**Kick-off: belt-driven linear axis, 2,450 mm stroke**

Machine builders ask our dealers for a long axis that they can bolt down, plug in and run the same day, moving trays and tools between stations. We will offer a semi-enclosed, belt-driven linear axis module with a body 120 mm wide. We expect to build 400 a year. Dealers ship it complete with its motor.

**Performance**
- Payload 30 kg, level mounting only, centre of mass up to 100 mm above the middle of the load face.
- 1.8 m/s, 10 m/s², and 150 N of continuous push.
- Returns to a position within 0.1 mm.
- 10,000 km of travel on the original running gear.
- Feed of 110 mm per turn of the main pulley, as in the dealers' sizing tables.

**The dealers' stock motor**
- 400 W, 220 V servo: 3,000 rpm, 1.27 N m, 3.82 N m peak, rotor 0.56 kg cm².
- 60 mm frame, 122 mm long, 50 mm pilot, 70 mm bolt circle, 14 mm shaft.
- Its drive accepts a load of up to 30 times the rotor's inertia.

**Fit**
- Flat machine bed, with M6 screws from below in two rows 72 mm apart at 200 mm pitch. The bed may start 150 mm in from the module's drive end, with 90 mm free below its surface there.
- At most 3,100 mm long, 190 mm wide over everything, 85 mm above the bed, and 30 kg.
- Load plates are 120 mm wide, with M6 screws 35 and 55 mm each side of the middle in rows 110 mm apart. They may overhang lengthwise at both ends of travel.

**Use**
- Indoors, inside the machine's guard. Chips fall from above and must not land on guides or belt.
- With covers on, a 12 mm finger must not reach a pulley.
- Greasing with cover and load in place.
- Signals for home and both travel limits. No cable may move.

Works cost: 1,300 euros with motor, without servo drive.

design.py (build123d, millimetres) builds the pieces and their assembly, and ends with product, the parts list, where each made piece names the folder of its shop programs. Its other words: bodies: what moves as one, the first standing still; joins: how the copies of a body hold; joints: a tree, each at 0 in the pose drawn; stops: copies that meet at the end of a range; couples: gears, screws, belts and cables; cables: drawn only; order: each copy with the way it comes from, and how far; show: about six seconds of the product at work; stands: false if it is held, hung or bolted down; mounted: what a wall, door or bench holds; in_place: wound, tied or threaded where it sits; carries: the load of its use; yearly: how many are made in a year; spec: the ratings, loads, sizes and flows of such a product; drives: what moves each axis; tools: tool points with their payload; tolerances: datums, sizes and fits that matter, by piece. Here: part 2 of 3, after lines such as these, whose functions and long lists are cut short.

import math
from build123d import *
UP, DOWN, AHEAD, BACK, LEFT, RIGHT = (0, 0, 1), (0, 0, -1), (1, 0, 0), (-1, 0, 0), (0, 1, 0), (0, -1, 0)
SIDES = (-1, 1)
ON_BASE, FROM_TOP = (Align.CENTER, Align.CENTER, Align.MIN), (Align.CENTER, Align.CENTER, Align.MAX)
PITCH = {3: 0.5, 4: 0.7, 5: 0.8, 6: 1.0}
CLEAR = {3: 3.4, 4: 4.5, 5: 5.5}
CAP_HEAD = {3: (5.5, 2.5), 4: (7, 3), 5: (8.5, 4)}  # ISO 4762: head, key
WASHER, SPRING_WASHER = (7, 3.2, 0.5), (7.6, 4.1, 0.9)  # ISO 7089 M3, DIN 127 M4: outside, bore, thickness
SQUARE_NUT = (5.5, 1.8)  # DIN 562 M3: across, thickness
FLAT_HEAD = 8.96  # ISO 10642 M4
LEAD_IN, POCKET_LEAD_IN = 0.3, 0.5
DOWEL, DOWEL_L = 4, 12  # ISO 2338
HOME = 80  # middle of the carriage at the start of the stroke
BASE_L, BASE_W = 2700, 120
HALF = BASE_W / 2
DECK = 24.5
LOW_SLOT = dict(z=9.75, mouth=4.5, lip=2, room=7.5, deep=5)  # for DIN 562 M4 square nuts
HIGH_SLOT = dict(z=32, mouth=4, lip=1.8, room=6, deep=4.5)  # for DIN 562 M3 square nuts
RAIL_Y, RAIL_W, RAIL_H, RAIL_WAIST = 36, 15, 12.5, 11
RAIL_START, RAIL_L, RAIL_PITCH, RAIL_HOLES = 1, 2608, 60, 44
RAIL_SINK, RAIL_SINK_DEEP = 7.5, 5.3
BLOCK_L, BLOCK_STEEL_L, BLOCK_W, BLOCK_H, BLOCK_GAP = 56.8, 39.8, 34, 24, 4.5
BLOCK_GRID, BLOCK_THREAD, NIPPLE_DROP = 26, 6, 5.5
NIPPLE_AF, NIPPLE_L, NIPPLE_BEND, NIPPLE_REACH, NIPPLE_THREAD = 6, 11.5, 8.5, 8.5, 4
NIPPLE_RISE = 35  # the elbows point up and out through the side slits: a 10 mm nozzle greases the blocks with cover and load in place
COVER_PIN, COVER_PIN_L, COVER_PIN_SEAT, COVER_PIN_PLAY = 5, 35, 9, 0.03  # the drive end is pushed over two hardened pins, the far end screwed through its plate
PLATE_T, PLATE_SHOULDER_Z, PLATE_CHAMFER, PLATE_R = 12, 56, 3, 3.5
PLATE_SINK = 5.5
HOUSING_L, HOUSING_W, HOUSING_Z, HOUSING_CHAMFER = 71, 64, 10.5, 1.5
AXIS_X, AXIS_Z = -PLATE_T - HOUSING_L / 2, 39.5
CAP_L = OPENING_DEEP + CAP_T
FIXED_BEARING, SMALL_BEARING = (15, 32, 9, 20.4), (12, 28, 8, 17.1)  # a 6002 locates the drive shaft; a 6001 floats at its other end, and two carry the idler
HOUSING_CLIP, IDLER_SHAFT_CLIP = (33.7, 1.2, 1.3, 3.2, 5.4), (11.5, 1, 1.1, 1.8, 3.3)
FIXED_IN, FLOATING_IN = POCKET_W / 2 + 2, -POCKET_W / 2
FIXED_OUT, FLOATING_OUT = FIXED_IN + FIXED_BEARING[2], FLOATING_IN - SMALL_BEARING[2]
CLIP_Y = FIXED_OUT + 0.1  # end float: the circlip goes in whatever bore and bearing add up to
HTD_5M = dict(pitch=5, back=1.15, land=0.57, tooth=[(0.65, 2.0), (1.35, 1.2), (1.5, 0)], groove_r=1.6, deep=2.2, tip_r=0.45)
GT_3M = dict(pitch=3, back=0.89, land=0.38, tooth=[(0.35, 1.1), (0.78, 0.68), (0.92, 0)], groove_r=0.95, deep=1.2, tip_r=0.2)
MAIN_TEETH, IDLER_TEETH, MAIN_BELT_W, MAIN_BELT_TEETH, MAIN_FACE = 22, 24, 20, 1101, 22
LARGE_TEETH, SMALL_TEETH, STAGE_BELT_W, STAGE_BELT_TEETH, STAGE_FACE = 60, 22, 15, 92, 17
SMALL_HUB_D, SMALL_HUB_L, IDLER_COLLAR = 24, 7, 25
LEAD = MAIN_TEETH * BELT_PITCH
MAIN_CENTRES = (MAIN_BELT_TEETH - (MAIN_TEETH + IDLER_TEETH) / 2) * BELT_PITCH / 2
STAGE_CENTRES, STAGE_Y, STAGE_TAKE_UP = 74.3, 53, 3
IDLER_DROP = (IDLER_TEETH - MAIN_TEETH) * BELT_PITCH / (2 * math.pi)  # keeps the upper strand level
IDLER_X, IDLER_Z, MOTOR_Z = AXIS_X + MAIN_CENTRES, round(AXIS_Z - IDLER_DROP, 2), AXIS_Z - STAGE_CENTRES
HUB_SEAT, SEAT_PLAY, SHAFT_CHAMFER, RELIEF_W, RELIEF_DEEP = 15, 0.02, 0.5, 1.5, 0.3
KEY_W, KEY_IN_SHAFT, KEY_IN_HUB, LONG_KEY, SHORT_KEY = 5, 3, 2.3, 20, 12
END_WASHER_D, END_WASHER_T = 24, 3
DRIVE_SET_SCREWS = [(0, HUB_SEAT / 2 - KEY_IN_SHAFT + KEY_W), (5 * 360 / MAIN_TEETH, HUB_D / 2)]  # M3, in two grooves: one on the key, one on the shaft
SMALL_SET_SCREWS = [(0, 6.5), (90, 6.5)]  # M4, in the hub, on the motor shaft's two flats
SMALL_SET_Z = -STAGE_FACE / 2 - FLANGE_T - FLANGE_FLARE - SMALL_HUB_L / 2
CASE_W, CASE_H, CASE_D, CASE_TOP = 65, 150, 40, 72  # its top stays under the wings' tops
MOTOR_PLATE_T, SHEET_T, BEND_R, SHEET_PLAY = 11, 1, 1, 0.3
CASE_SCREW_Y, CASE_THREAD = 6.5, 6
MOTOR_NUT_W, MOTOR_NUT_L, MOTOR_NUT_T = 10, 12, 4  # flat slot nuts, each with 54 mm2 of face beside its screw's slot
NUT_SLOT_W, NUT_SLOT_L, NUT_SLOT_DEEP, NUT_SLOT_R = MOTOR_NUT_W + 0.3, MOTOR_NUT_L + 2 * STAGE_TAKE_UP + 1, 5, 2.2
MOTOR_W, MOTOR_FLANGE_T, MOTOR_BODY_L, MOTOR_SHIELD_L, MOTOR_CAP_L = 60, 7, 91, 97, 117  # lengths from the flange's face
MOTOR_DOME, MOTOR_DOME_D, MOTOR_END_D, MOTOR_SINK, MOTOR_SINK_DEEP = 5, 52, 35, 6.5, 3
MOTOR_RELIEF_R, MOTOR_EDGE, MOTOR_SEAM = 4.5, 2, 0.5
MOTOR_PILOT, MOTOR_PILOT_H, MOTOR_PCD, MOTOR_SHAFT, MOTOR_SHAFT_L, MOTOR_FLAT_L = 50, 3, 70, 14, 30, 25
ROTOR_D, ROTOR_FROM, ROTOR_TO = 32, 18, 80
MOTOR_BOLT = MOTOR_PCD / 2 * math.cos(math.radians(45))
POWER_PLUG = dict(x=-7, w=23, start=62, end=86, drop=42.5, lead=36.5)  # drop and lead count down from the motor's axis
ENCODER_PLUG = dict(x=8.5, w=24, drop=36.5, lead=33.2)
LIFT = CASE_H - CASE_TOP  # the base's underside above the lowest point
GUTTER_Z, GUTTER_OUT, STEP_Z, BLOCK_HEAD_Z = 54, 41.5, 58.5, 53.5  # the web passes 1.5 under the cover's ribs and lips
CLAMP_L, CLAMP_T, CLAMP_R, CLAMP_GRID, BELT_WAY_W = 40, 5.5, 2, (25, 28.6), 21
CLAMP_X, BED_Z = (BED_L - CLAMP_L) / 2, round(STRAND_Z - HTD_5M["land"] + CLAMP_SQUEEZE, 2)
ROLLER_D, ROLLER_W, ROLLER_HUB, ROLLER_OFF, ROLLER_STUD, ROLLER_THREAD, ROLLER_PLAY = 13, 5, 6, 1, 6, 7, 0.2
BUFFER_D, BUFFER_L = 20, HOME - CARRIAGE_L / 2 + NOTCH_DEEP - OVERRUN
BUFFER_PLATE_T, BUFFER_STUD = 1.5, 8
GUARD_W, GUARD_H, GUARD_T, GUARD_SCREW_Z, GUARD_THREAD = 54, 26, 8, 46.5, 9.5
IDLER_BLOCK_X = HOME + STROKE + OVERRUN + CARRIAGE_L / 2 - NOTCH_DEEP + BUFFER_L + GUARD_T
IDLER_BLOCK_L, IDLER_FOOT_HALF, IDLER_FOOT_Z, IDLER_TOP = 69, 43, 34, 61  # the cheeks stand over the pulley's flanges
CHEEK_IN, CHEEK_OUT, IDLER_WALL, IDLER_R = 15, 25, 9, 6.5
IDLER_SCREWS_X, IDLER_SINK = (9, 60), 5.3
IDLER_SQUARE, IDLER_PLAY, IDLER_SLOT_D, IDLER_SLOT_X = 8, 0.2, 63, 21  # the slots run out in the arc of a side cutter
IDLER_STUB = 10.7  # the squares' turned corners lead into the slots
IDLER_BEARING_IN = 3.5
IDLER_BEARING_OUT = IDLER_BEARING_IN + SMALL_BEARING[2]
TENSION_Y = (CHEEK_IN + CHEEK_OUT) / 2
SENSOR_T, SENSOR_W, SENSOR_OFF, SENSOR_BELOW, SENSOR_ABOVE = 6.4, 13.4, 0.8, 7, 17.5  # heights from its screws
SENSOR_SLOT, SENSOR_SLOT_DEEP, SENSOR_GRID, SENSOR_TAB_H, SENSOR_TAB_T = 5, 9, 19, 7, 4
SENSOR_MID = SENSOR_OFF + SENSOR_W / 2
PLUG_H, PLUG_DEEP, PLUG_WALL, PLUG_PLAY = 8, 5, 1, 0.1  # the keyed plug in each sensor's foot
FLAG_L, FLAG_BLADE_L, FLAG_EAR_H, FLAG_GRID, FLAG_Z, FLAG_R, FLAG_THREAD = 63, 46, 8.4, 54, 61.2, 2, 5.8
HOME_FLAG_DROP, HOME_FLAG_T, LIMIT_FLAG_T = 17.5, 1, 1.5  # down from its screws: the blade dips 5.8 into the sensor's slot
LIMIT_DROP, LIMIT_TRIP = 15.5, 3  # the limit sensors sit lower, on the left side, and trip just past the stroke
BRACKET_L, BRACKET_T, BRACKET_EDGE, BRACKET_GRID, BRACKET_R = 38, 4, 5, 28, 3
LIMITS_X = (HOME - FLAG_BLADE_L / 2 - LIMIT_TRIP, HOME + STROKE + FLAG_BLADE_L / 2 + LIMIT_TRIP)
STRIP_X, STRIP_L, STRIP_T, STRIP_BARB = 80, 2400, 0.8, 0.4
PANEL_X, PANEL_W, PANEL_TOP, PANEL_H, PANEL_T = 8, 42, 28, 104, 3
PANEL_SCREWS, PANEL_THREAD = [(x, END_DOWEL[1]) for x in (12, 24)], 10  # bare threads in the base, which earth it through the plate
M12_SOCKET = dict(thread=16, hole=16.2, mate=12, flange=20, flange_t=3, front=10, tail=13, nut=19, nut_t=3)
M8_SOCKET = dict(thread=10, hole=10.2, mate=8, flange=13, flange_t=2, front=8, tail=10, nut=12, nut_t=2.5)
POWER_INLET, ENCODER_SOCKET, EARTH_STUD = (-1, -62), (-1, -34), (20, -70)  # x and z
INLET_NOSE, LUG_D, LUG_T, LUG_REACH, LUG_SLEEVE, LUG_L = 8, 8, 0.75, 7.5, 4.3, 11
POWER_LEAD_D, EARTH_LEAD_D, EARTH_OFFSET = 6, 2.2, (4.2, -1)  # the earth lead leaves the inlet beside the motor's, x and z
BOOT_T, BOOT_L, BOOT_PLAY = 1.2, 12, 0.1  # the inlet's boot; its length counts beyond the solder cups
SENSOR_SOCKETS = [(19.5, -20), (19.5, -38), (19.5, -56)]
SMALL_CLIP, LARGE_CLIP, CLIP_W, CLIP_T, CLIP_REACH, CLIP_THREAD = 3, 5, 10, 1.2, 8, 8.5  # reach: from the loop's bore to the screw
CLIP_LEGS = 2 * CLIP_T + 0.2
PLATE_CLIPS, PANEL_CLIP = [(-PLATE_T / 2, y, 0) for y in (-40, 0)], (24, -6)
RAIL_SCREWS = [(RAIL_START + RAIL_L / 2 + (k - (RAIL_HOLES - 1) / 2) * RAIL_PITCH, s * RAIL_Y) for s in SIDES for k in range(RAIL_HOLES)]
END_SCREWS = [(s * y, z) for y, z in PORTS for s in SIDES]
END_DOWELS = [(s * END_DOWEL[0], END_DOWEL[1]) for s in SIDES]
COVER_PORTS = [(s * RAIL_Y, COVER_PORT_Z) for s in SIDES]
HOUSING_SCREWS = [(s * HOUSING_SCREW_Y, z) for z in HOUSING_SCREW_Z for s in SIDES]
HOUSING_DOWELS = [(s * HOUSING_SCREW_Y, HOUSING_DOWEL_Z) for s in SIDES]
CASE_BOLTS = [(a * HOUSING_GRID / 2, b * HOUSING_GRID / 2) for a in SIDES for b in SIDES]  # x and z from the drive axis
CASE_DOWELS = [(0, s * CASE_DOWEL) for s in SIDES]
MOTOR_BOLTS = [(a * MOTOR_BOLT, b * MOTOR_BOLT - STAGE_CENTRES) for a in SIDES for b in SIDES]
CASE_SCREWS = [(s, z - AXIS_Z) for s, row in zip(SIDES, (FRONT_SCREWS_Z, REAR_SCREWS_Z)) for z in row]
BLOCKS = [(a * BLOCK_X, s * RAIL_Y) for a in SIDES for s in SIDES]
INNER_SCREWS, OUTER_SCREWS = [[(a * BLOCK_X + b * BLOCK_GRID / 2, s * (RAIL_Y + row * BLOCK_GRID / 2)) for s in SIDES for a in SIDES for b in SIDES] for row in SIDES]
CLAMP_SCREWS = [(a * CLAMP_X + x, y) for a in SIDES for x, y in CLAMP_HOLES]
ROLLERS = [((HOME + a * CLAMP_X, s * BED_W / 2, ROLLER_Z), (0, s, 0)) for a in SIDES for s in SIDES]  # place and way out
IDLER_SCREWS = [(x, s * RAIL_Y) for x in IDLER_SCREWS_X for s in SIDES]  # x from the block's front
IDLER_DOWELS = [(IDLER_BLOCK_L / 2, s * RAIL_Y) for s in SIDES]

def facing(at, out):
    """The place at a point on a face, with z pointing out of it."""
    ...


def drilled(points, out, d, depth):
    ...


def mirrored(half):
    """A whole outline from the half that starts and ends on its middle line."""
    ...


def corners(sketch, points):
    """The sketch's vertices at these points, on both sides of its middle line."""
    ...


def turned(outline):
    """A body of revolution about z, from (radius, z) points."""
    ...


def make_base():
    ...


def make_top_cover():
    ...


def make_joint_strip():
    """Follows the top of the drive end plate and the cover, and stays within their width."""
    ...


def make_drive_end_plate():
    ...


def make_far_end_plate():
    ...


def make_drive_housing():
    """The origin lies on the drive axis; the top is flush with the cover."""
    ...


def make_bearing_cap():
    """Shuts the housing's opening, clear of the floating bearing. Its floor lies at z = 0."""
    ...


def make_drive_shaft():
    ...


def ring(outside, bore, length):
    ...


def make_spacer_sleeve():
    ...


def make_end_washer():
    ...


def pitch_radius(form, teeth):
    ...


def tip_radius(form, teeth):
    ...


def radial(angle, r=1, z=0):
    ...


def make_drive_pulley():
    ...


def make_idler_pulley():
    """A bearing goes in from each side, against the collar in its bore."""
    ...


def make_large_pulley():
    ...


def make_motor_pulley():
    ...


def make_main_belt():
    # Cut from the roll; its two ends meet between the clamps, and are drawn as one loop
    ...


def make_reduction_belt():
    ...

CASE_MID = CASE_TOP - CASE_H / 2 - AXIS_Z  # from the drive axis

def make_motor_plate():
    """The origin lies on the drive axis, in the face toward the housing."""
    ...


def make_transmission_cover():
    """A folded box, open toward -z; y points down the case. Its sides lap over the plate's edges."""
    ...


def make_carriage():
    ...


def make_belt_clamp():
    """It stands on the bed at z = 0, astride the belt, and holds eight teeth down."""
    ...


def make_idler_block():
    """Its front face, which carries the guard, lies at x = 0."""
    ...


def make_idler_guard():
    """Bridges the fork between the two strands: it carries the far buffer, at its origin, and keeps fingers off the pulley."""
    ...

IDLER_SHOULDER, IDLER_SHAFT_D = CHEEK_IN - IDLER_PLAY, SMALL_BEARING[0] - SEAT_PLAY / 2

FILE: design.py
def make_idler_shaft():
    """Square ends slide in the block's slots; the tension screws pass through them."""
    d, (groove, _, wide) = IDLER_SHAFT_D, IDLER_SHAFT_CLIP[:3]
    with BuildPart() as shaft:
        Cylinder(d / 2, 2 * IDLER_SHOULDER)
        chamfer(shaft.edges().filter_by(GeomType.CIRCLE), LEAD_IN)
        with BuildSketch():
            Rectangle(IDLER_SQUARE, IDLER_SQUARE)
            Circle(IDLER_STUB / 2, mode=Mode.INTERSECT)
        extrude(amount=CHEEK_OUT, both=True)
        with Locations((0, 0, IDLER_BEARING_OUT), (0, 0, -IDLER_BEARING_OUT - wide)):
            add(ring(d + 1, groove, wide), mode=Mode.SUBTRACT)
        drilled([(IDLER_SQUARE / 2, 0, s * TENSION_Y) for s in SIDES], AHEAD, CLEAR[5], IDLER_SQUARE)
    return shaft.part


# ---------------------------------------------------------------- sheet pieces on the sides: x along the base, y up, z outward

def flag(reach, drop, t):
    """A Z of sheet, bent to a radius of one thickness: two ears on the wing, a ledge, and a blade whose middle stands reach from the wing."""
    near, ledge = reach - t / 2, -FLAG_EAR_H / 2 - t
    with BuildSketch() as section:
        Polygon((0, 0), (0, ledge - t), (near, ledge - t), (near, -drop), (near + t, -drop), (near + t, ledge), (t, ledge), (t, 0), align=None)
        fillet(corners(section, [(0, ledge - t), (near + t, ledge)]), 2 * t)
        fillet(corners(section, [(t, ledge), (near, ledge - t)]), t)
    with BuildPart() as part:
        with BuildSketch():
            RectangleRounded(FLAG_L, FLAG_EAR_H, FLAG_R)
        extrude(amount=t)
        extrude(Plane((0, 0, 0), x_dir=UP, z_dir=BACK) * section.sketch, amount=FLAG_BLADE_L / 2, both=True)
        drilled([(s * FLAG_GRID / 2, 0, t) for s in SIDES], UP, CLEAR[3], t)
    return part.part


HOME_FLAG, LIMIT_FLAG = (SENSOR_MID, HOME_FLAG_DROP, HOME_FLAG_T), (SENSOR_MID + BRACKET_T, HOME_FLAG_DROP + LIMIT_DROP, LIMIT_FLAG_T)


def make_home_flag():
    return flag(*HOME_FLAG)


def make_limit_flag():
    return flag(*LIMIT_FLAG)


def make_sensor_bracket():
    with BuildPart() as bracket:
        with BuildSketch():
            with Locations((0, -LIMIT_DROP / 2)):
                RectangleRounded(BRACKET_L, LIMIT_DROP + 2 * BRACKET_EDGE, BRACKET_R)
        extrude(amount=BRACKET_T)
        drilled([(s * BRACKET_GRID / 2, 0, BRACKET_T) for s in SIDES], UP, CLEAR[3], BRACKET_T)
        drilled([(s * SENSOR_GRID / 2, -LIMIT_DROP, BRACKET_T) for s in SIDES], UP, 3, BRACKET_T)
    return bracket.part


def make_connector_plate():
    holes = [(p, M12_SOCKET["hole"]) for p in (POWER_INLET, ENCODER_SOCKET)] + [(p, M8_SOCKET["hole"]) for p in SENSOR_SOCKETS]
    holes += [(p, CLEAR[4]) for p in (*PANEL_SCREWS, EARTH_STUD, PANEL_CLIP)]
    with BuildPart() as plate:
        with BuildSketch():
            with Locations((0, PANEL_TOP - PANEL_H / 2)):
                RectangleRounded(PANEL_W, PANEL_H, BRACKET_R)
        extrude(amount=PANEL_T)
        for (x, z), d in holes:
            drilled([(PANEL_X - x, z, PANEL_T)], UP, d, PANEL_T)
    return plate.part


# ---------------------------------------------------------------- bought units

def rail_section(play=0):
    w, n, h = RAIL_W / 2 + play, RAIL_WAIST / 2 + play, RAIL_H
    with BuildSketch(Plane.YZ) as section:
        Polygon(*mirrored([(0, 0), (w, 0), (w, 0.42 * h), (n, 0.56 * h), (n, 0.66 * h), (w, 0.8 * h), (w, 0.95 * h + play), (w - 0.05 * h, h + play), (0, h + play)]), align=None)
    return section.sketch


def make_rail():
    with BuildPart() as rail:
        extrude(rail_section(), amount=RAIL_L, dir=AHEAD)
        holes = [(x - RAIL_START, 0, RAIL_H) for x, _ in RAIL_SCREWS[:RAIL_HOLES]]
        drilled(holes, UP, CLEAR[4], RAIL_H)
        drilled(holes, UP, RAIL_SINK, RAIL_SINK_DEEP)
    return rail.part


BLOCK_HOLES = [(a * BLOCK_GRID / 2, b * BLOCK_GRID / 2, BLOCK_H) for a in SIDES for b in SIDES]
NIPPLE_AT = (BLOCK_L / 2, 0, BLOCK_H - NIPPLE_DROP)


def make_guide_block():
    with BuildPart() as block:
        with Locations((0, 0, BLOCK_GAP)):
            Box(BLOCK_STEEL_L, BLOCK_W, BLOCK_H - BLOCK_GAP, align=ON_BASE)
            chamfer(block.edges().filter_by(Axis.X).group_by(Axis.Z)[-1], 0.5)
            Box(BLOCK_L, BLOCK_W - 1, BLOCK_H - BLOCK_GAP - 1, align=ON_BASE)  # end caps with their wipers
        extrude(rail_section(0.05), amount=BLOCK_L, both=True, mode=Mode.SUBTRACT)
        drilled(BLOCK_HOLES, UP, 4, BLOCK_THREAD)
        drilled([NIPPLE_AT], AHEAD, 4, NIPPLE_THREAD + 1)
    return block.part


def make_grease_nipple():
    """An elbow; its head points along +x."""
    tip = NIPPLE_REACH
    with BuildPart() as nipple:
        with BuildSketch():
            RegularPolygon(NIPPLE_AF / 2, 6, major_radius=False, rotation=30)
        extrude(amount=NIPPLE_L)
        Cylinder(2, NIPPLE_THREAD, align=FROM_TOP)
        with Locations(facing((0, 0, NIPPLE_BEND), AHEAD)):
            add(turned([(0, 0), (1.7, 0), (1.7, tip - 2.7), (2.4, tip - 1.5), (1.4, tip), (0, tip)]))
        drilled([(tip, 0, NIPPLE_BEND)], AHEAD, 1.2, tip)
        drilled([(0, 0, -NIPPLE_THREAD)], DOWN, 1.6, NIPPLE_THREAD + NIPPLE_BEND + 1)
    return nipple.part


def make_roller_stud():
    """With the inner ring; its collar seats at z = 0."""
    r, end = ROLLER_HUB / 2, ROLLER_OFF + ROLLER_W
    return screw(4, ROLLER_STUD, [(2, 0), (r, 0), (r, end + 1)], 2.5, 2.5)


def make_cover_roller():
    """The outer ring, with its tyre."""
    with BuildPart() as roller:
        add(ring(ROLLER_D, ROLLER_HUB + 0.1, ROLLER_W))
        fillet(roller.edges().filter_by(GeomType.CIRCLE).group_by(SortBy.RADIUS)[-1], 1)
    return roller.part


def motor_section(inset=0):
    """The square frame, with a relief along each corner for the flange screws."""
    w, notch = MOTOR_W / 2 - inset, MOTOR_BOLT - MOTOR_RELIEF_R - inset
    quarter = [(w, notch - MOTOR_EDGE), (w - MOTOR_EDGE, notch), (notch, notch), (notch, w - MOTOR_EDGE), (notch - MOTOR_EDGE, w)]
    with BuildSketch() as section:
        Polygon(*mirrored([(0, -w), *[(x, -y) for x, y in quarter[::-1]], *quarter, (0, w)]), align=None)
        fillet(corners(section, [(notch, notch), (notch, -notch)]), MOTOR_RELIEF_R)
    return section.sketch


def make_motor_stator():
    """The flange's face lies at z = 0, the body toward -z; y points down."""
    with BuildPart() as case:
        with BuildSketch() as flange:
            Rectangle(MOTOR_W, MOTOR_W)
            chamfer(flange.vertices(), MOTOR_EDGE)
        extrude(amount=-MOTOR_FLANGE_T)
        Cylinder(MOTOR_PILOT / 2, MOTOR_PILOT_H, align=ON_BASE)
        extrude(motor_section(MOTOR_SEAM), amount=MOTOR_SHIELD_L, dir=DOWN)
        for start, end in ((MOTOR_FLANGE_T, MOTOR_BODY_L), (MOTOR_BODY_L + 2 * MOTOR_SEAM, MOTOR_SHIELD_L - 2 * MOTOR_SEAM)):
            extrude(Plane.XY.offset(-start) * motor_section(), amount=end - start, dir=DOWN)
        drilled([(a * MOTOR_BOLT, b * MOTOR_BOLT, 0) for a in SIDES for b in SIDES], UP, CLEAR[5], MOTOR_FLANGE_T)
        drilled([(0, 0, MOTOR_PILOT_H)], UP, MOTOR_SHAFT + 0.1, MOTOR_PILOT_H + MOTOR_SHIELD_L)
        drilled([(0, 0, 0.1 - ROTOR_FROM)], UP, ROTOR_D + 1, ROTOR_TO - ROTOR_FROM + 0.2)
    return case.part


def make_motor_rotor():
    with BuildPart() as rotor:
        r = MOTOR_SHAFT / 2
        add(turned([(0, 1 - MOTOR_SHIELD_L), (r, 1 - MOTOR_SHIELD_L), (r, -ROTOR_TO), (ROTOR_D / 2, -ROTOR_TO), (ROTOR_D / 2, -ROTOR_FROM), (r, -ROTOR_FROM),
                    (r, MOTOR_SHAFT_L - SHAFT_CHAMFER), (r - SHAFT_CHAMFER, MOTOR_SHAFT_L), (0, MOTOR_SHAFT_L)]))
        for angle, flat in SMALL_SET_SCREWS:
            with Locations(Location(radial(angle, flat, MOTOR_SHAFT_L), (0, 0, angle))):
                Box(r, MOTOR_SHAFT, MOTOR_FLAT_L, align=(Align.MIN, Align.CENTER, Align.MAX), mode=Mode.SUBTRACT)
    return rotor.part


def make_motor_encoder():
    """The rear cap, with its dome, its four screws, and the encoder's plug underneath."""
    end, plug = MOTOR_CAP_L + MOTOR_DOME, ENCODER_PLUG
    with BuildPart() as cap:
        extrude(Plane.XY.offset(-MOTOR_SHIELD_L) * motor_section(), amount=MOTOR_CAP_L - MOTOR_SHIELD_L, dir=DOWN)
        add(turned([(0, -end), (MOTOR_END_D / 2, -end), (MOTOR_DOME_D / 2, -MOTOR_CAP_L), (0, -MOTOR_CAP_L)]))
        with BuildSketch(Plane.XY.offset(-end)):
            RectangleRounded(plug["w"], plug["drop"], MOTOR_EDGE, align=(Align.CENTER, Align.MIN))
        extrude(amount=end - MOTOR_SHIELD_L)
        screws = [radial(45 + 90 * k, MOTOR_DOME_D / 2)[:2] for k in range(4)]
        drilled([(x, y, -end) for x, y in screws], DOWN, MOTOR_SINK, MOTOR_DOME + MOTOR_SINK_DEEP)
        with Locations(*[facing((x, y, MOTOR_SINK_DEEP - MOTOR_CAP_L), DOWN) for x, y in screws]):
            add(make_cap_screw(3, 6))
    return cap.part


def make_motor_plug():
    plug = POWER_PLUG
    with BuildPart() as part:
        with Locations((plug["x"], MOTOR_W / 2, -(plug["start"] + plug["end"]) / 2)):
            Box(plug["w"], plug["drop"] - MOTOR_W / 2, plug["end"] - plug["start"], align=(Align.CENTER, Align.MIN, Align.CENTER))
        chamfer(part.faces().sort_by(Axis.Y)[-1].edges(), 1)
        with Locations((plug["x"], plug["lead"], -plug["start"])):
            Cylinder(4.5, 5, align=ON_BASE)  # the lead's gland
    return part.part


def plug_tongue(play=0):
    """One corner is cut, so that it goes in one way only."""
    with BuildSketch(Plane((0, -SENSOR_BELOW, SENSOR_MID), x_dir=AHEAD, z_dir=LEFT)) as tongue:
        outline = Rectangle(SENSOR_T - 2 * (PLUG_WALL + play), SENSOR_W - 2 * (PLUG_WALL + play))
        chamfer(outline.vertices()[0], 1.5)
    return tongue.sketch


def make_sensor_plug():
    """In the sensor's coordinates; its lead leaves sideways, toward the drive end."""
    with BuildPart() as plug:
        with Locations((0, -SENSOR_BELOW, SENSOR_OFF)):
            Box(SENSOR_T, PLUG_H, SENSOR_W, align=(Align.CENTER, Align.MAX, Align.MIN))
        extrude(plug_tongue(PLUG_PLAY), amount=PLUG_DEEP - PLUG_PLAY, dir=LEFT)
    return plug.part


def make_sensor():
    """T-shaped slot photo-sensor. The origin lies between its two screws, on the face that it is mounted on."""
    with BuildPart() as sensor:
        with BuildSketch():
            SlotCenterToCenter(SENSOR_GRID, SENSOR_TAB_H)
        extrude(amount=SENSOR_TAB_T)
        with Locations((0, -SENSOR_BELOW, SENSOR_OFF)):
            Box(SENSOR_T, SENSOR_BELOW + SENSOR_ABOVE, SENSOR_W, align=(Align.CENTER, Align.MIN, Align.MIN))
        with Locations((0, SENSOR_ABOVE, SENSOR_MID)):
            Box(SENSOR_T, SENSOR_SLOT_DEEP, SENSOR_SLOT, align=(Align.CENTER, Align.MAX, Align.CENTER), mode=Mode.SUBTRACT)
        drilled([(s * SENSOR_GRID / 2, 0, SENSOR_TAB_T) for s in SIDES], UP, CLEAR[3], SENSOR_TAB_T)
        extrude(plug_tongue(), amount=PLUG_DEEP, dir=LEFT, mode=Mode.SUBTRACT)
    return sensor.part


def shell(thread, mate, flange, flange_t, front, tail, **_):
    """A rear-mounted connector up to its front; its solder cups are potted round the lead. The panel's back lies at z = 0."""
    return [(0, -tail), (mate / 2 - 0.5, -tail), (thread / 2, 4 - tail), (thread / 2, -flange_t), (flange / 2, -flange_t), (flange / 2, 0), (thread / 2, 0), (thread / 2, front)]


def make_inlet():
    """It has the pins, so that the live contacts are the shrouded ones on the servo drive's cable."""
    r, front = M12_SOCKET["mate"] / 2, M12_SOCKET["front"]
    with BuildPart() as inlet:
        add(turned([*shell(**M12_SOCKET), (r, front), (r, front + INLET_NOSE), (r - 1.5, front + INLET_NOSE), (r - 1.5, front - 2), (0, front - 2)]))
        with Locations(*[(*radial(45 + 90 * k, 0.4 * r)[:2], front - 2) for k in range(4)]):
            Cylinder(0.75, INLET_NOSE - 1, align=ON_BASE)
        with Locations((0, r - 1.7, front - 2)):
            Box(0.9, 1.4, INLET_NOSE + 1, align=ON_BASE)  # the coding's key
    return inlet.part


def make_inlet_boot():
    """Shrunk over the inlet's tail and its two leads: a second wall round the 220 V joints, and the leads' strain relief."""
    r, mate, top, tail = M12_SOCKET["thread"] / 2 + BOOT_PLAY / 2, M12_SOCKET["mate"], -M12_SOCKET["flange_t"], -M12_SOCKET["tail"]
    with BuildPart() as boot:
        add(turned([(0, tail), (mate / 2 - 0.5 + BOOT_PLAY / 2, tail), (r, tail + 4), (r, top), (r + BOOT_T, top), (r + BOOT_T, tail), (mate / 2 + BOOT_T, tail - BOOT_L), (0, tail - BOOT_L)]))
        drilled([(0, 0, tail)], UP, POWER_LEAD_D + 4 * BOOT_PLAY, BOOT_L)
        drilled([(-EARTH_OFFSET[0], EARTH_OFFSET[1], tail)], UP, EARTH_LEAD_D + 4 * BOOT_PLAY, BOOT_L)
    return boot.part


def make_earth_lug():
    """A crimp ring terminal with its barrel bent up."""
    with BuildPart() as lug:
        with BuildSketch():
            Circle(LUG_D / 2)
            Rectangle(LUG_REACH, LUG_SLEEVE - 1, align=(Align.MIN, Align.CENTER))
            Circle(LUG_SLEEVE / 2, mode=Mode.SUBTRACT)
        extrude(amount=LUG_T)
        with Locations((LUG_REACH, 0, 0)):
            Cylinder(LUG_SLEEVE / 2, LUG_L, align=ON_BASE)
    return lug.part


def make_slot_strip():
    """Snaps flush into the lower slot, over the far limit sensor's lead."""
    w, lip, floor = LOW_SLOT["mouth"] / 2, LOW_SLOT["lip"], LOW_SLOT["deep"]
    half = [(0, 0), (w, 0), (w, -lip), (w + STRIP_BARB, -lip), (w - STRIP_BARB / 2, -floor), (w - STRIP_T, -floor), (w - STRIP_T, -STRIP_T), (0, -STRIP_T)]
    with BuildPart() as strip:
        with BuildSketch(Plane.YZ):
            Polygon(*mirrored(half), align=None)
        extrude(amount=STRIP_L, dir=BACK)
    return strip.part


def make_socket(size):
    mate, front = size["mate"], size["front"]
    with BuildPart() as socket:
        add(turned([*shell(**size), (mate / 2, front), (mate / 2, 1), (0.35 * mate, 1), (0.35 * mate, front - 0.5), (0, front - 0.5)]))
        with Locations((0, 0.35 * mate, front)):
            Box(0.9, 1.4, front - 1, align=FROM_TOP, mode=Mode.SUBTRACT)  # the coding's keyway
        drilled([(*radial(45 + 90 * k, 0.2 * mate)[:2], front) for k in range(4)], UP, 0.11 * mate, 5)
    return socket.part


def make_nut(size, across, high, sides=6):
    with BuildPart() as nut:
        with BuildSketch():
            RegularPolygon(across / 2, sides, major_radius=False, rotation=0 if sides == 6 else 45)
            Circle(size / 2, mode=Mode.SUBTRACT)
        extrude(amount=high)
    return nut.part


def make_motor_nut():
    with BuildPart() as nut:
        with BuildSketch():
            RectangleRounded(MOTOR_NUT_W, MOTOR_NUT_L, 1.5)
            Circle(5 / 2, mode=Mode.SUBTRACT)
        extrude(amount=MOTOR_NUT_T)
    return nut.part


def make_locknut():
    with BuildPart() as nut:
        add(make_nut(5, 8, 4.7))
        add(turned([(2.5, 4.7), (3.75, 4.7), (3.2, 6.2), (2.5, 6.2)]))
    return nut.part


def screw(size, length, head, key, deep):
    """A screw from its head's outline, (radius, z) from the shank outward, with a hexagon socket."""
    tip = 0.12 * size
    with BuildPart() as part:
        add(turned([(0, -length), (size / 2 - tip, -length), (size / 2, tip - length), *head, (0, head[-1][1])]))
        with BuildSketch(Plane.XY.offset(head[-1][1])):
            RegularPolygon(key / 2, 6, major_radius=False)
        extrude(amount=-deep, mode=Mode.SUBTRACT)
    return part.part


def make_cap_screw(size, length):
    r, key = CAP_HEAD[size][0] / 2, CAP_HEAD[size][1]
    return screw(size, length, [(size / 2, 0), (r, 0), (r, 0.9 * size), (0.9 * r, size)], key, 0.55 * size)


def make_button_screw(length):
    return screw(3, length, [(1.5, 0), (2.85, 0), (2.85, 0.25), (2.6, 0.66), (2, 1.25), (1.2, 1.65)], 2, 1)


def make_countersunk_screw(length):
    return screw(4, length, [(2, 2 - FLAT_HEAD / 2), (FLAT_HEAD / 2, 0)], 2.5, 1.76)


def make_set_screw(size, length):
    return screw(size, length, [(size / 2, 0)], size / 2, 0.39 * length)


def make_dowel(d=DOWEL, length=DOWEL_L):
    with BuildPart() as pin:
        Cylinder(d / 2, length, align=ON_BASE)
        chamfer(pin.edges().filter_by(GeomType.CIRCLE), d / 10)
    return pin.part


def make_key(length):
    with BuildPart() as key:
        with BuildSketch():
            SlotOverall(length, KEY_W)
        extrude(amount=KEY_W)
        chamfer(key.faces().sort_by(Axis.Z)[0].edges() + key.faces().sort_by(Axis.Z)[-1].edges(), LEAD_IN)
    return key.part


def make_inner_ring(bore, outside, width, shoulder):
    return ring(shoulder, bore, width)


def make_outer_ring(bore, outside, width, shoulder):
    """With its two seals, which lie a little under its faces."""
    seal, land = shoulder / 2 + 0.1, outside / 2 - 0.12 * (outside - bore)
    return turned([(seal, 0.3), (land, 0.3), (land, 0), (outside / 2, 0), (outside / 2, width), (land, width), (land, width - 0.3), (seal, width - 0.3)])


def make_circlip(groove, thick, _, back, lug, way):
    """As it sits in its groove, thinning toward its lugs. way is 1 on a shaft and -1 in a bore."""
    r, gap = groove / 2, 0.22 * groove
    eyes = r + way * lug / 2
    with BuildPart() as clip:
        with BuildSketch():
            Circle(r + back)
            with Locations((0, way * 0.2 * back)):
                Circle(r + way * 0.8 * back, mode=Mode.INTERSECT if way > 0 else Mode.SUBTRACT)
            with PolarLocations(eyes, 2, -90 - math.degrees((gap + lug) / 2 / eyes), 2 * math.degrees((gap + lug) / eyes)):
                RectangleRounded(lug + 0.2, lug, 0.2 * lug)
                Circle(0.22 * lug, mode=Mode.SUBTRACT)
            Circle(r, mode=Mode.SUBTRACT if way > 0 else Mode.INTERSECT)
            with BuildSketch(mode=Mode.SUBTRACT):
                Polygon((0, 0), radial(-90 - math.degrees(gap / 2 / eyes) - 0.5, groove)[:2], radial(-90 + math.degrees(gap / 2 / eyes) + 0.5, groove)[:2], align=None)
        extrude(amount=thick)
    return clip.part


def make_buffer():
    """Solid polyurethane, bonded to the plate of its stud."""
    r = BUFFER_D / 2
    return turned([(0, BUFFER_PLATE_T), (r, BUFFER_PLATE_T), (r, BUFFER_L - 1), (r - 1, BUFFER_L), (0, BUFFER_L)])


def make_buffer_screw():
    r = BUFFER_D / 2
    return turned([(0, -BUFFER_STUD), (2.4, -BUFFER_STUD), (3, 0.6 - BUFFER_STUD), (3, 0), (r, 0), (r, BUFFER_PLATE_T), (0, BUFFER_PLATE_T)])


def make_clip(d):
    """Drawn closed; the screw lies at the origin, the leads run along y, toward -x of it."""
    x, r, bend = -CLIP_REACH - d / 2, (d + CLIP_T) / 2, 1 + CLIP_T / 2
    loop, upper = r + CLIP_T / 2, CLIP_LEGS - CLIP_T / 2
    fall = math.degrees(math.asin((loop - upper - bend) / (r + bend)))
    knee = x + (r + bend) * math.cos(math.radians(fall))
    with BuildPart() as band:
        with BuildLine(Plane.XZ) as path:
            Line((CLIP_W / 2, CLIP_T / 2), (x, CLIP_T / 2))
            CenterArc((x, loop), r, -90, -270 - fall)
            CenterArc((knee, upper + bend), bend, 180 - fall, 90 + fall)
            Line((knee, upper), (CLIP_W / 2, upper))
        with BuildSketch(Plane((CLIP_W / 2, 0, CLIP_T / 2), x_dir=LEFT, z_dir=BACK)):
            Rectangle(CLIP_W, CLIP_T)
        sweep(path=path.line)
        drilled([(0, 0, CLIP_LEGS)], UP, 4.4, CLIP_LEGS)
        fillet(band.edges().filter_by(Axis.Z).group_by(Axis.X)[-1], 0.4 * CLIP_W)
    return band.part


# ---------------------------------------------------------------- places

def at(x=0, y=0, z=0, turn=0):
    return Location((x, y, z + LIFT), (0, 0, turn))


def on(point, out):
    return at() * facing(point, out)


def across(x, y, z, turn=0):
    """For round pieces whose own z lies along y."""
    return at(x, y, z) * Rot(-90, 0, 0) * Rot(0, 0, turn)


def drive_axis(y, turn=0):
    return across(AXIS_X, y, AXIS_Z, turn)


def idler_axis(y, turn=0):
    return across(IDLER_X, y, IDLER_Z, turn)


def motor_axis(y, turn=0):
    return across(AXIS_X, y, MOTOR_Z, turn)


def beside(side, x, z, off=0):
    """On the right (-1) or left (1) side of the base, with its own z pointing outward."""
    return at() * Plane((x, side * (HALF + off), z), x_dir=(-side, 0, 0), z_dir=(0, side, 0)).location


def keyed(d, z):
    return Plane((d / 2 - KEY_IN_SHAFT, 0, z), x_dir=UP, z_dir=AHEAD).location


def greased(x, y):
    """On the outer end of the block at x and y, with its own x pointing up and out."""
    end, (out, up, _) = math.copysign(1, x), radial(NIPPLE_RISE)
    return at() * Plane((HOME + x + end * NIPPLE_AT[0], y, DECK + NIPPLE_AT[2]), x_dir=(0, math.copysign(out, y), up), z_dir=(end, 0, 0)).location


def set_screw(place, size, length, z=0):
    angle, r = place
    return facing(radial(angle, r + length, z), radial(angle)) * make_set_screw(size, length)


MOTOR_Y = HOUSING_W / 2
LIMIT_Z = HIGH_SLOT["z"] - LIMIT_DROP
HOME_SCREWS_X = [HOME + s * SENSOR_GRID / 2 for s in SIDES]
BRACKET_SCREWS_X, LIMIT_SCREWS_X = [[x + s * grid / 2 for x in LIMITS_X for s in SIDES] for grid in (BRACKET_GRID, SENSOR_GRID)]
IDLER_BEARINGS_Y = (-IDLER_BEARING_OUT, IDLER_BEARING_IN)
MAIN_BELT_TILT = -math.degrees(math.asin(IDLER_DROP / MAIN_CENTRES))
BUFFERS = [((0, 0, AXIS_Z), AHEAD), ((IDLER_BLOCK_X - GUARD_T, 0, AXIS_Z), BACK)]  # place and way out

if __name__ == "__main__":
    rail, block, nipple, dowel, sensor, sensor_plug = make_rail(), make_guide_block(), make_grease_nipple(), make_dowel(), make_sensor(), make_sensor_plug()
    clamp, roller, roller_stud, bracket, buffer, buffer_screw = make_belt_clamp(), make_cover_roller(), make_roller_stud(), make_sensor_bracket(), make_buffer(), make_buffer_screw()
    m3x8, m4x10, m4x12, m4x16 = [make_cap_screw(*size) for size in ((3, 8), (4, 10), (4, 12), (4, 16))]
    m5x12, m5x16, m5x20, m5x55 = [make_cap_screw(5, length) for length in (12, 16, 20, 55)]

    button, countersunk, cover_pin, small_clip = make_button_screw(6), make_countersunk_screw(16), make_dowel(COVER_PIN, COVER_PIN_L), make_clip(SMALL_CLIP)
    motor_nut, locknut, m4_nut, m3_square, spring_washer = make_motor_nut(), make_locknut(), make_nut(4, 7, 3.2), make_nut(3, *SQUARE_NUT, 4), ring(*SPRING_WASHER)
    small_inner, small_outer, shaft_clip = make_inner_ring(*SMALL_BEARING), make_outer_ring(*SMALL_BEARING), make_circlip(*IDLER_SHAFT_CLIP, 1)
    m8, earth = make_socket(M8_SOCKET), at() * Plane((EARTH_STUD[0], HALF, EARTH_STUD[1]), x_dir=AHEAD, z_dir=RIGHT).location
    m12_nut, m8_nut = [make_nut(s["thread"], s["nut"], s["nut_t"]) for s in (M12_SOCKET, M8_SOCKET)]
    assembly = Compound(children=[
        at() * make_base(),  # Base-1
        at() * make_top_cover(),  # Top cover-1
        at() * make_joint_strip(),  # Joint strip-1
        *[on((-COVER_PIN_SEAT, y, z), AHEAD) * cover_pin for y, z in COVER_PORTS],  # Cover pin
        *[on((BASE_L + PLATE_T - PLATE_SINK, y, z), AHEAD) * m5x20 for y, z in COVER_PORTS],  # Cover screw
        *[at(RAIL_START, s * RAIL_Y, DECK) * rail for s in SIDES],  # Rail
        *[at(x, y, DECK + RAIL_H - RAIL_SINK_DEEP) * m4x16 for x, y in RAIL_SCREWS],  # Rail screw
        at() * make_drive_end_plate(),  # Drive end plate-1
        at(BASE_L, turn=180) * make_far_end_plate(),  # Far end plate-1
        *[on((x - DOWEL_L / 2, y, z), AHEAD) * dowel for x in (0, BASE_L) for y, z in END_DOWELS],  # End dowel
        *[on((x + s * (PLATE_T - PLATE_SINK), y, z), (s, 0, 0)) * m5x20 for x, s in zip((0, BASE_L), SIDES) for y, z in END_SCREWS],  # End screw
        *[on(*place) * buffer for place in BUFFERS],  # Buffer
        *[on(*place) * buffer_screw for place in BUFFERS],  # Buffer screw
        at(AXIS_X, 0, AXIS_Z) * make_drive_housing(),  # Drive housing-1
        *[on((-PLATE_T - DOWEL_L / 2, y, z), AHEAD) * dowel for y, z in HOUSING_DOWELS],  # Housing dowel
        *[on((-PLATE_SINK, y, z), AHEAD) * m5x16 for y, z in HOUSING_SCREWS],  # Housing screw
        on((AXIS_X, CAP_L - HOUSING_W / 2, AXIS_Z), RIGHT) * make_bearing_cap(),  # Bearing cap-1
        drive_axis(FIXED_IN) * make_outer_ring(*FIXED_BEARING),  # Drive bearing outer ring-1
        drive_axis(FIXED_IN) * make_inner_ring(*FIXED_BEARING),  # Drive bearing inner ring-1
        drive_axis(FLOATING_OUT) * small_outer,  # Floating bearing outer ring-1
        drive_axis(FLOATING_OUT) * small_inner,  # Floating bearing inner ring-1
        drive_axis(CLIP_Y) * make_circlip(*HOUSING_CLIP, -1),  # Housing circlip-1
        drive_axis(0) * make_drive_shaft(),  # Drive shaft-1
        drive_axis(0) * keyed(HUB_SEAT, 0) * make_key(LONG_KEY),  # Drive key-1
        drive_axis(0) * make_drive_pulley(),  # Drive pulley-1
        drive_axis(0) * set_screw(DRIVE_SET_SCREWS[0], 3, 5),  # Key set screw-1
        drive_axis(0) * set_screw(DRIVE_SET_SCREWS[1], 3, 6),  # Shaft set screw-1
        drive_axis(FIXED_OUT) * make_spacer_sleeve(),  # Spacer sleeve-1
        drive_axis(0) * keyed(HUB_SEAT, STAGE_Y) * make_key(SHORT_KEY),  # Large pulley key-1
        drive_axis(STAGE_Y) * make_large_pulley(),  # Large pulley-1
        drive_axis(STAGE_Y + STAGE_FACE / 2) * make_end_washer(),  # End washer-1
        drive_axis(STAGE_Y + STAGE_FACE / 2 + END_WASHER_T) * m5x12,  # Shaft end screw-1
        at(AXIS_X, MOTOR_Y, AXIS_Z) * make_motor_plate(),  # Motor plate-1
        *[across(AXIS_X + x, MOTOR_Y - DOWEL_L / 2, AXIS_Z + z) * dowel for x, z in CASE_DOWELS],  # Motor plate dowel
        *[across(AXIS_X + x, MOTOR_Y + MOTOR_PLATE_T - PLATE_SINK, AXIS_Z + z) * m5x16 for x, z in CASE_BOLTS],  # Motor plate screw
        motor_axis(MOTOR_Y) * make_motor_stator(),  # Motor stator-1
        motor_axis(MOTOR_Y) * make_motor_encoder(),  # Motor encoder-1
        motor_axis(MOTOR_Y) * make_motor_plug(),  # Motor power plug-1
        motor_axis(MOTOR_Y, 90) * make_motor_rotor(),  # Motor rotor-1
        motor_axis(STAGE_Y, 90) * make_motor_pulley(),  # Motor pulley-1
        *[motor_axis(STAGE_Y, 90) * set_screw(place, 4, 5, SMALL_SET_Z) for place in SMALL_SET_SCREWS],  # Motor set screw
        *[on((AXIS_X + x, MOTOR_Y - MOTOR_FLANGE_T, AXIS_Z + z), RIGHT) * m5x20 for x, z in MOTOR_BOLTS],  # Motor screw
        *[across(AXIS_X + x, MOTOR_Y + MOTOR_PLATE_T - NUT_SLOT_DEEP, AXIS_Z + z) * motor_nut for x, z in MOTOR_BOLTS],  # Motor nut
        drive_axis(STAGE_Y - STAGE_BELT_W / 2, 90) * make_reduction_belt(),  # Reduction belt-1
        across(AXIS_X, MOTOR_Y + CASE_D, AXIS_Z + CASE_MID) * make_transmission_cover(),  # Transmission cover-1
        *[on((AXIS_X + s * CASE_W / 2, MOTOR_Y + CASE_SCREW_Y, AXIS_Z + z), (s, 0, 0)) * button for s, z in CASE_SCREWS],  # Case screw
        at(IDLER_BLOCK_X) * make_idler_block(),  # Idler block-1
        *[at(IDLER_BLOCK_X + x, y, DECK - DOWEL_L / 2) * dowel for x, y in IDLER_DOWELS],  # Idler dowel
        *[at(IDLER_BLOCK_X + x, y, IDLER_FOOT_Z - IDLER_SINK) * m5x12 for x, y in IDLER_SCREWS],  # Idler screw
        idler_axis(0) * make_idler_shaft(),  # Idler shaft-1
        idler_axis(0, 180 / IDLER_TEETH) * make_idler_pulley(),  # Idler pulley-1
        *[idler_axis(y) * small_outer for y in IDLER_BEARINGS_Y],  # Idler bearing outer ring
        *[idler_axis(y) * small_inner for y in IDLER_BEARINGS_Y],  # Idler bearing inner ring
        *[idler_axis(y) * shaft_clip for y in (-IDLER_BEARING_OUT - IDLER_SHAFT_CLIP[1], IDLER_BEARING_OUT)],  # Idler shaft circlip
        *[on((IDLER_BLOCK_X + IDLER_BLOCK_L, s * TENSION_Y, IDLER_Z), AHEAD) * m5x55 for s in SIDES],  # Tension screw
        *[at() * Plane((IDLER_X - IDLER_SQUARE / 2, s * TENSION_Y, IDLER_Z), x_dir=LEFT, z_dir=BACK).location * locknut for s in SIDES],  # Tension locknut
        at() * Plane((IDLER_BLOCK_X, 0, AXIS_Z), x_dir=RIGHT, z_dir=BACK).location * make_idler_guard(),  # Idler guard-1
        *[on((IDLER_BLOCK_X - GUARD_T, s * TENSION_Y, GUARD_SCREW_Z), BACK) * countersunk for s in SIDES],  # Guard screw
        at(AXIS_X, MAIN_BELT_W / 2, AXIS_Z) * Rot(90, 0, 0) * Rot(0, 0, MAIN_BELT_TILT) * make_main_belt(),  # Main belt-1
        at(HOME) * make_carriage(),  # Carriage-1
        *[at(HOME + x, y, DECK, 180 * (x < 0)) * block for x, y in BLOCKS],  # Guide block
        *[greased(x, y) * nipple for x, y in BLOCKS],  # Grease nipple
        *[at(HOME + x, y, BLOCK_HEAD_Z) * m4x10 for x, y in INNER_SCREWS],  # Inner block screw
        *[at(HOME + x, y, BLOCK_HEAD_Z) * m4x10 for x, y in OUTER_SCREWS],  # Outer block screw
        *[at(HOME + s * CLAMP_X, 0, BED_Z) * clamp for s in SIDES],  # Belt clamp
        *[at(HOME + x, y, BED_Z + CLAMP_T) * m4x16 for x, y in CLAMP_SCREWS],  # Clamp screw
        *[on(*place) * roller_stud for place in ROLLERS],  # Roller stud
        *[on(*place) * Pos(0, 0, ROLLER_OFF) * roller for place in ROLLERS],  # Cover roller
        beside(-1, HOME, FLAG_Z) * make_home_flag(),  # Home flag-1
        beside(1, HOME, FLAG_Z) * make_limit_flag(),  # Limit flag-1
        *[beside(s, HOME + a * FLAG_GRID / 2, FLAG_Z, t) * button for s, t in zip(SIDES, (HOME_FLAG_T, LIMIT_FLAG_T)) for a in SIDES],  # Flag screw
        beside(-1, HOME, HIGH_SLOT["z"]) * sensor,  # Home sensor-1
        *[beside(-1, x, HIGH_SLOT["z"], SENSOR_TAB_T) * m3x8 for x in HOME_SCREWS_X],  # Home sensor screw
        *[beside(-1, x, HIGH_SLOT["z"], -HIGH_SLOT["lip"] - SQUARE_NUT[1]) * m3_square for x in HOME_SCREWS_X],  # Sensor slot nut
        *[beside(1, x, HIGH_SLOT["z"], -HIGH_SLOT["lip"] - SQUARE_NUT[1]) * m3_square for x in BRACKET_SCREWS_X],  # Sensor slot nut
        *[beside(1, x, HIGH_SLOT["z"]) * bracket for x in LIMITS_X],  # Sensor bracket
        *[beside(1, x, HIGH_SLOT["z"], BRACKET_T) * m3x8 for x in BRACKET_SCREWS_X],  # Bracket screw
        *[beside(1, x, LIMIT_Z, BRACKET_T) * sensor for x in LIMITS_X],  # Limit sensor
        *[beside(1, x, LIMIT_Z, BRACKET_T + SENSOR_TAB_T) * ring(*WASHER) for x in LIMIT_SCREWS_X],  # Limit sensor washer
        *[beside(1, x, LIMIT_Z, BRACKET_T + SENSOR_TAB_T + WASHER[2]) * m3x8 for x in LIMIT_SCREWS_X],  # Limit sensor screw
        beside(-1, HOME, HIGH_SLOT["z"]) * sensor_plug,  # Sensor plug-1
        *[beside(1, x, LIMIT_Z, BRACKET_T) * sensor_plug for x in LIMITS_X],  # Sensor plug
        *[at() * Plane(p, x_dir=BACK, z_dir=DOWN).location * small_clip for p in PLATE_CLIPS],  # Small clip
        *[on(p, DOWN) * Pos(0, 0, CLIP_LEGS) * m4x10 for p in PLATE_CLIPS],  # Clip screw
        beside(1, *PANEL_CLIP, PANEL_T) * make_clip(LARGE_CLIP),  # Large clip-1
        beside(1, *PANEL_CLIP, PANEL_T + CLIP_LEGS) * m4x10,  # Clip screw-3
        on((PANEL_CLIP[0], HALF, PANEL_CLIP[1]), RIGHT) * m4_nut,  # Clip nut-1
        beside(1, PANEL_X, 0) * make_connector_plate(),  # Connector plate-1
        *[beside(1, *p, PANEL_T) * spring_washer for p in PANEL_SCREWS],  # Spring washer
        *[beside(1, *p, PANEL_T + SPRING_WASHER[2]) * m4x12 for p in PANEL_SCREWS],  # Panel screw
        earth * make_earth_lug(),  # Earth lug-1
        earth * Pos(0, 0, LUG_T) * spring_washer,  # Spring washer-3
        earth * Pos(0, 0, LUG_T + SPRING_WASHER[2]) * m4x10,  # Earth screw-1
        beside(1, *EARTH_STUD, PANEL_T) * m4_nut,  # Earth nut-1
        beside(1, STRIP_X, LOW_SLOT["z"]) * make_slot_strip(),  # Slot strip-1
        beside(1, *POWER_INLET) * make_inlet(),  # Power inlet-1
        beside(1, *POWER_INLET) * make_inlet_boot(),  # Inlet boot-1
        beside(1, *ENCODER_SOCKET) * make_socket(M12_SOCKET),  # Encoder socket-1
        *[beside(1, *p, PANEL_T) * m12_nut for p in (POWER_INLET, ENCODER_SOCKET)],  # Large socket nut
        *[beside(1, *p) * m8 for p in SENSOR_SOCKETS],  # Sensor socket
        *[beside(1, *p, PANEL_T) * m8_nut for p in SENSOR_SOCKETS],  # Small socket nut
    ])


# ---------------------------------------------------------------- the product

def copies(name, first, last=None):
    """Copies 1 to first, or first to last."""
    return [f"{name}-{k}" for k in (range(first, last + 1) if last else range(1, first + 1))]


def put(names, way=None, travel=30):
    step = {"put": [names] if isinstance(names, str) else names}
    return {**step, "from": list(way), "travel": travel} if way else step


def spot(x, y, z):
    return [x, y, z + LIFT]


def made(folder, material, finish, **more):
    return {"folder": folder, "material": material, "finish": finish, **more}


def unit(name, material, finish, grams, **more):
    return {"bought": name, "material": material, "finish": finish, "grams": grams, **more}


def thread(male, d, pitch, start, end):
    return {"male": male, "d": d, "pitch": pitch, "from": list(start), "to": list(end)}


def lead(d, *points, finish="black rubber"):
    return {"d": d, "finish": finish, "through": [["frame", spot(*p), list(way)] for p, way in points]}


def bearing(kind, k):
    return [f"{kind} bearing outer ring-{k}", f"{kind} bearing inner ring-{k}"]


PROFILE, BILLET, SILVER, ZINC = "aluminium 6063-T6", "aluminium 6061-T6", "aluminium", "zinc steel"
SERVO = "AC servo motor 400 W 220 V, 60 flange, 3000 rpm, 1.27 N m, 3.82 N m peak, 2.8 A, rotor 0.56 kg cm2, shaft with two flats, 17-bit absolute encoder"
GUIDE = f"profile rail and carriage 15, low, {RAIL_L} long, 7.8 kN"
SENSOR = "slot photo-sensor, T-shaped, 5 mm slot, 5 to 24 V DC, NPN, with keyed plug and lead"
BUFFER = "polyurethane buffer 20 x 15, 90 Shore A, on a steel plate with stud M6 x 8"
ROLLER = "stud roller 13 x 5, M4, sealed ball bearing with polyurethane tyre"
MOTOR_RATED, MOTOR_RPM, EFFICIENCY, PAYLOAD = 1.27, 3000, 0.95, 30
TORQUE_LIMIT = 3  # of the motor's 3.82 N m; set in the servo drive, it keeps the peak thrust under the belt's pretension
PER_TURN = LEAD * SMALL_TEETH / LARGE_TEETH  # 40.3 mm for one turn of the motor: the full load has 24 times the rotor's inertia, of 30 allowed
THRUST = EFFICIENCY * 2000 * math.pi / PER_TURN  # newtons for one newton metre
PRETENSION = 450  # newtons a strand, so that neither goes slack: 3.5 mm of the idler's 6.5 mm of take-up
BELT_LOAD = round(2 * PRETENSION + TORQUE_LIMIT * THRUST)  # on either main pulley, at most
STAGE_PRETENSION = 85  # newtons a strand of the reduction belt, whose span then sounds at 320 Hz; a tighter belt overloads the motor's bearing
STAGE_LOAD = round(max(2 * STAGE_PRETENSION, 1000 * TORQUE_LIMIT / pitch_radius(GT_3M, SMALL_TEETH)))  # on either reduction pulley, at most
# Every screw that turns or travels is set in medium thread-locker, which is not drawn
SCREWS = {
    "ISO4762 M3x8": ["Home sensor screw", "Bracket screw", "Limit sensor screw"],
    "ISO4762 M4x10": ["Inner block screw", "Outer block screw", "Earth screw", "Clip screw"], "ISO4762 M4x12": ["Panel screw"], "ISO4762 M4x16": ["Rail screw", "Clamp screw"],
    "ISO4762 M5x12": ["Idler screw", "Shaft end screw"], "ISO4762 M5x16": ["Housing screw", "Motor plate screw"], "ISO4762 M5x20": ["End screw", "Motor screw", "Cover screw"],
    "ISO4762 M5x55": ["Tension screw"], "ISO7380 M3x6": ["Case screw", "Flag screw"], "ISO10642 M4x16": ["Guard screw"],
    "ISO4026 M4x5": ["Motor set screw"], "ISO4026 M3x5": ["Key set screw"], "ISO4026 M3x6": ["Shaft set screw"],
    "ISO4032 M4": ["Earth nut", "Clip nut"], "ISO7040 M5": ["Tension locknut"], "ISO7089 M3": ["Limit sensor washer"],
    "ISO2338 4x12": ["End dowel", "Housing dowel", "Motor plate dowel", "Idler dowel"],
    "BEARING 6002": ["Drive bearing outer ring", "Drive bearing inner ring"],
    "BEARING 6001": ["Floating bearing outer ring", "Floating bearing inner ring", "Idler bearing outer ring", "Idler bearing inner ring"],
}
HOME_Y, LIMIT_Y, SLOT_Y = -HALF - SENSOR_MID, HALF + BRACKET_T + SENSOR_MID, HALF - 3.4
LOW_Z, M8_Y, M12_Y = LOW_SLOT["z"], HALF - M8_SOCKET["tail"], HALF - M12_SOCKET["tail"]
LEAD_D, LEAD_R = 2.5, 7.5  # a sensor's lead and its bends
HOME_SOCKET, FAR_SOCKET, NEAR_SOCKET = SENSOR_SOCKETS
HOME_LEAD_Z, LIMIT_LEAD_Z = [z - SENSOR_BELOW - PLUG_H / 2 for z in (HIGH_SLOT["z"], LIMIT_Z)]
UNDER_X, UNDER_Z = PLATE_CLIPS[0][0] + CLIP_REACH + SMALL_CLIP / 2, -CLIP_T - SMALL_CLIP / 2  # the home lead in its clips
DROP_X = PANEL_CLIP[0] + CLIP_REACH + LARGE_CLIP / 2  # the limit leads in theirs
FAR_DROP_Y, NEAR_DROP_Y = [HALF + PANEL_T + CLIP_T + (LARGE_CLIP + s * LEAD_D) / 2 for s in SIDES]


def to_socket(y, socket):
    """A limit sensor's lead: down through its clip, and round the plate's edge."""
    x, z = socket
    return [*[((DROP_X, y, height), DOWN) for height in (PANEL_CLIP[1] + CLIP_W / 2, z + LEAD_R)], ((DROP_X, y - LEAD_R, z), RIGHT), ((DROP_X, M8_Y - 2, z), RIGHT),
            (((DROP_X + x) / 2, M8_Y - 2 - LEAD_R, z), BACK), ((x, M8_Y, z), LEFT)]


product = {
    "name": "Belt-driven linear axis 120, pulley lead 110, stroke 2450, 400 W",
    "yearly": 400,
    "pieces": {
        "Base": made("base", PROFILE, SILVER),
        "Top cover": made("top_cover", PROFILE, SILVER),
        "Joint strip": made("joint_strip", "stainless steel 304", "stainless steel"),
        "Drive end plate": made("drive_end_plate", BILLET, SILVER),
        "Far end plate": made("far_end_plate", BILLET, SILVER),
        "Drive housing": made("drive_housing", BILLET, SILVER),
        "Bearing cap": made("bearing_cap", BILLET, SILVER),
        "Drive shaft": made("drive_shaft", "steel C45", "blackened steel"),
        "Spacer sleeve": made("spacer_sleeve", "free-cutting steel 11SMnPb30", "blackened steel"),
        "End washer": made("end_washer", "free-cutting steel 11SMnPb30", "blackened steel"),
        "Motor plate": made("motor_plate", BILLET, SILVER),
        "Transmission cover": made("transmission_cover", "steel DC01", "#c6bfab paint"),
        "Idler block": made("idler_block", BILLET, SILVER),
        "Idler shaft": made("idler_shaft", "steel C45", "blackened steel"),
        "Idler guard": made("idler_guard", "mild steel S235", ZINC),
        "Carriage": made("carriage", BILLET, SILVER),
        "Belt clamp": made("belt_clamp", BILLET, SILVER),
        "Home flag": made("home_flag", "stainless steel 304", "stainless steel"),
        "Limit flag": made("limit_flag", "stainless steel 304", "stainless steel"),
        "Sensor bracket": made("sensor_bracket", "mild steel S235", ZINC),
        "Connector plate": made("connector_plate", "mild steel S235", ZINC),
        "Cover pin": unit(f"hardened dowel pin {COVER_PIN} m6 x {COVER_PIN_L}, steel, ISO 8734", "hardened steel, 60 HRC", "ground steel", 5.4),
        "Rail": unit(GUIDE, "bearing steel", "ground steel", 3260),
        "Guide block": unit(GUIDE, "bearing steel", "ground steel", 150, threads=[
            *[thread(False, 4, PITCH[4], p, (*p[:2], BLOCK_H - BLOCK_THREAD)) for p in BLOCK_HOLES],
            thread(False, 4, PITCH[4], NIPPLE_AT, (BLOCK_L / 2 - NIPPLE_THREAD - 1, *NIPPLE_AT[1:]))]),
        "Grease nipple": unit("grease nipple M4, 90 degrees", "brass", "brass", 3, threads=[thread(True, 4, PITCH[4], (0, 0, 0), (0, 0, -NIPPLE_THREAD))]),
        "Roller stud": unit(ROLLER, "steel", "bright steel", 2, threads=[thread(True, 4, PITCH[4], (0, 0, 0), (0, 0, -ROLLER_STUD))]),
        "Cover roller": unit(ROLLER, "polyurethane rubber", "black rubber", 1.5),
        "Motor stator": unit(SERVO, "aluminium", SILVER, 880),
        "Motor rotor": unit(SERVO, "steel", "bright steel", 320),
        "Motor encoder": unit(SERVO, "aluminium", SILVER, 85),
        "Motor power plug": unit(SERVO, "PBT", "grey plastic", 15),
        "Drive pulley": unit("timing pulley HTD 5M, 22 teeth, 20 mm belt, flanged, bore 15, keyway, two M3", "aluminium 6061", SILVER, 41, threads=[
            thread(False, 3, PITCH[3], radial(a, r + KEY_IN_HUB / 8), radial(a, tip_radius(HTD_5M, MAIN_TEETH) - HTD_5M["deep"])) for a, r in DRIVE_SET_SCREWS]),
        "Idler pulley": unit("idler pulley HTD 5M, 24 teeth, 20 mm belt, flanged, bored 28 N7 for two bearings", "aluminium 6061", SILVER, 26),
        "Large pulley": unit("timing pulley 3GT, 60 teeth, 15 mm belt, bore 15, keyway", "aluminium 6061", SILVER, 100),
        "Motor pulley": unit("timing pulley 3GT, 22 teeth, 15 mm belt, flanged, bore 14, hub with two M4", "steel C45", "blackened steel", 40, threads=[
            thread(False, 4, PITCH[4], radial(a, MOTOR_SHAFT / 2, SMALL_SET_Z), radial(a, SMALL_HUB_D / 2, SMALL_SET_Z)) for a, _ in SMALL_SET_SCREWS]),
        "Main belt": unit("timing belt round-tooth 5 mm, 20 wide, open, 5505 long, polyurethane with steel cords", "polyurethane rubber", "black rubber", 500, flexible=True),
        "Reduction belt": unit("timing belt round-tooth 3 mm (3GT), 15 wide, endless, 276 long, 92 teeth", "rubber", "black rubber", 11, flexible=True),
        "Motor nut": unit("flat slot nut M5, 10 x 12 x 4", "steel", ZINC, 3, threads=[thread(False, 5, PITCH[5], (0, 0, 0), (0, 0, MOTOR_NUT_T))]),
        "Buffer": unit(BUFFER, "polyurethane rubber", "black rubber", 5),
        "Buffer screw": unit(BUFFER, "steel", ZINC, 5, threads=[thread(True, 6, PITCH[6], (0, 0, 0), (0, 0, -BUFFER_STUD))]),
        "Home sensor": unit(SENSOR, "PBT", "#aaaa91 plastic", 6),
        "Limit sensor": unit(SENSOR, "PBT", "#aaaa91 plastic", 6),
        "Sensor plug": unit(SENSOR, "PBT", "black plastic", 2),
        "Small clip": unit("nylon P-clip 3 mm, 10 wide, M4, black", "pa6", "black plastic", 0.5, flexible=True),
        "Large clip": unit("nylon P-clip 5 mm, 10 wide, M4, black", "pa6", "black plastic", 0.6, flexible=True),
        "Power inlet": unit("circular connector M12 S, male, 3 pins and earth, panel, rear mount, 630 V, 12 A", "brass, nickel plated", "nickel", 22, threads=[thread(True, 16, 1.5, (0, 0, 0), (0, 0, M12_SOCKET["front"]))]),
        "Inlet boot": unit("heat-shrink breakout boot, adhesive-lined, for a 16 mm connector and two leads, 600 V", "polyolefin plastic", "black plastic", 2),
        "Encoder socket": unit("circular connector M12 A, 8 pins, panel, rear mount, 30 V, 2 A", "brass, nickel plated", "nickel", 20, threads=[thread(True, 16, 1.5, (0, 0, 0), (0, 0, M12_SOCKET["front"]))]),
        "Sensor socket": unit("circular connector M8 A, 3 pins, panel, rear mount, 60 V, 3 A", "brass, nickel plated", "nickel", 7, threads=[thread(True, 10, 0.75, (0, 0, 0), (0, 0, M8_SOCKET["front"]))]),
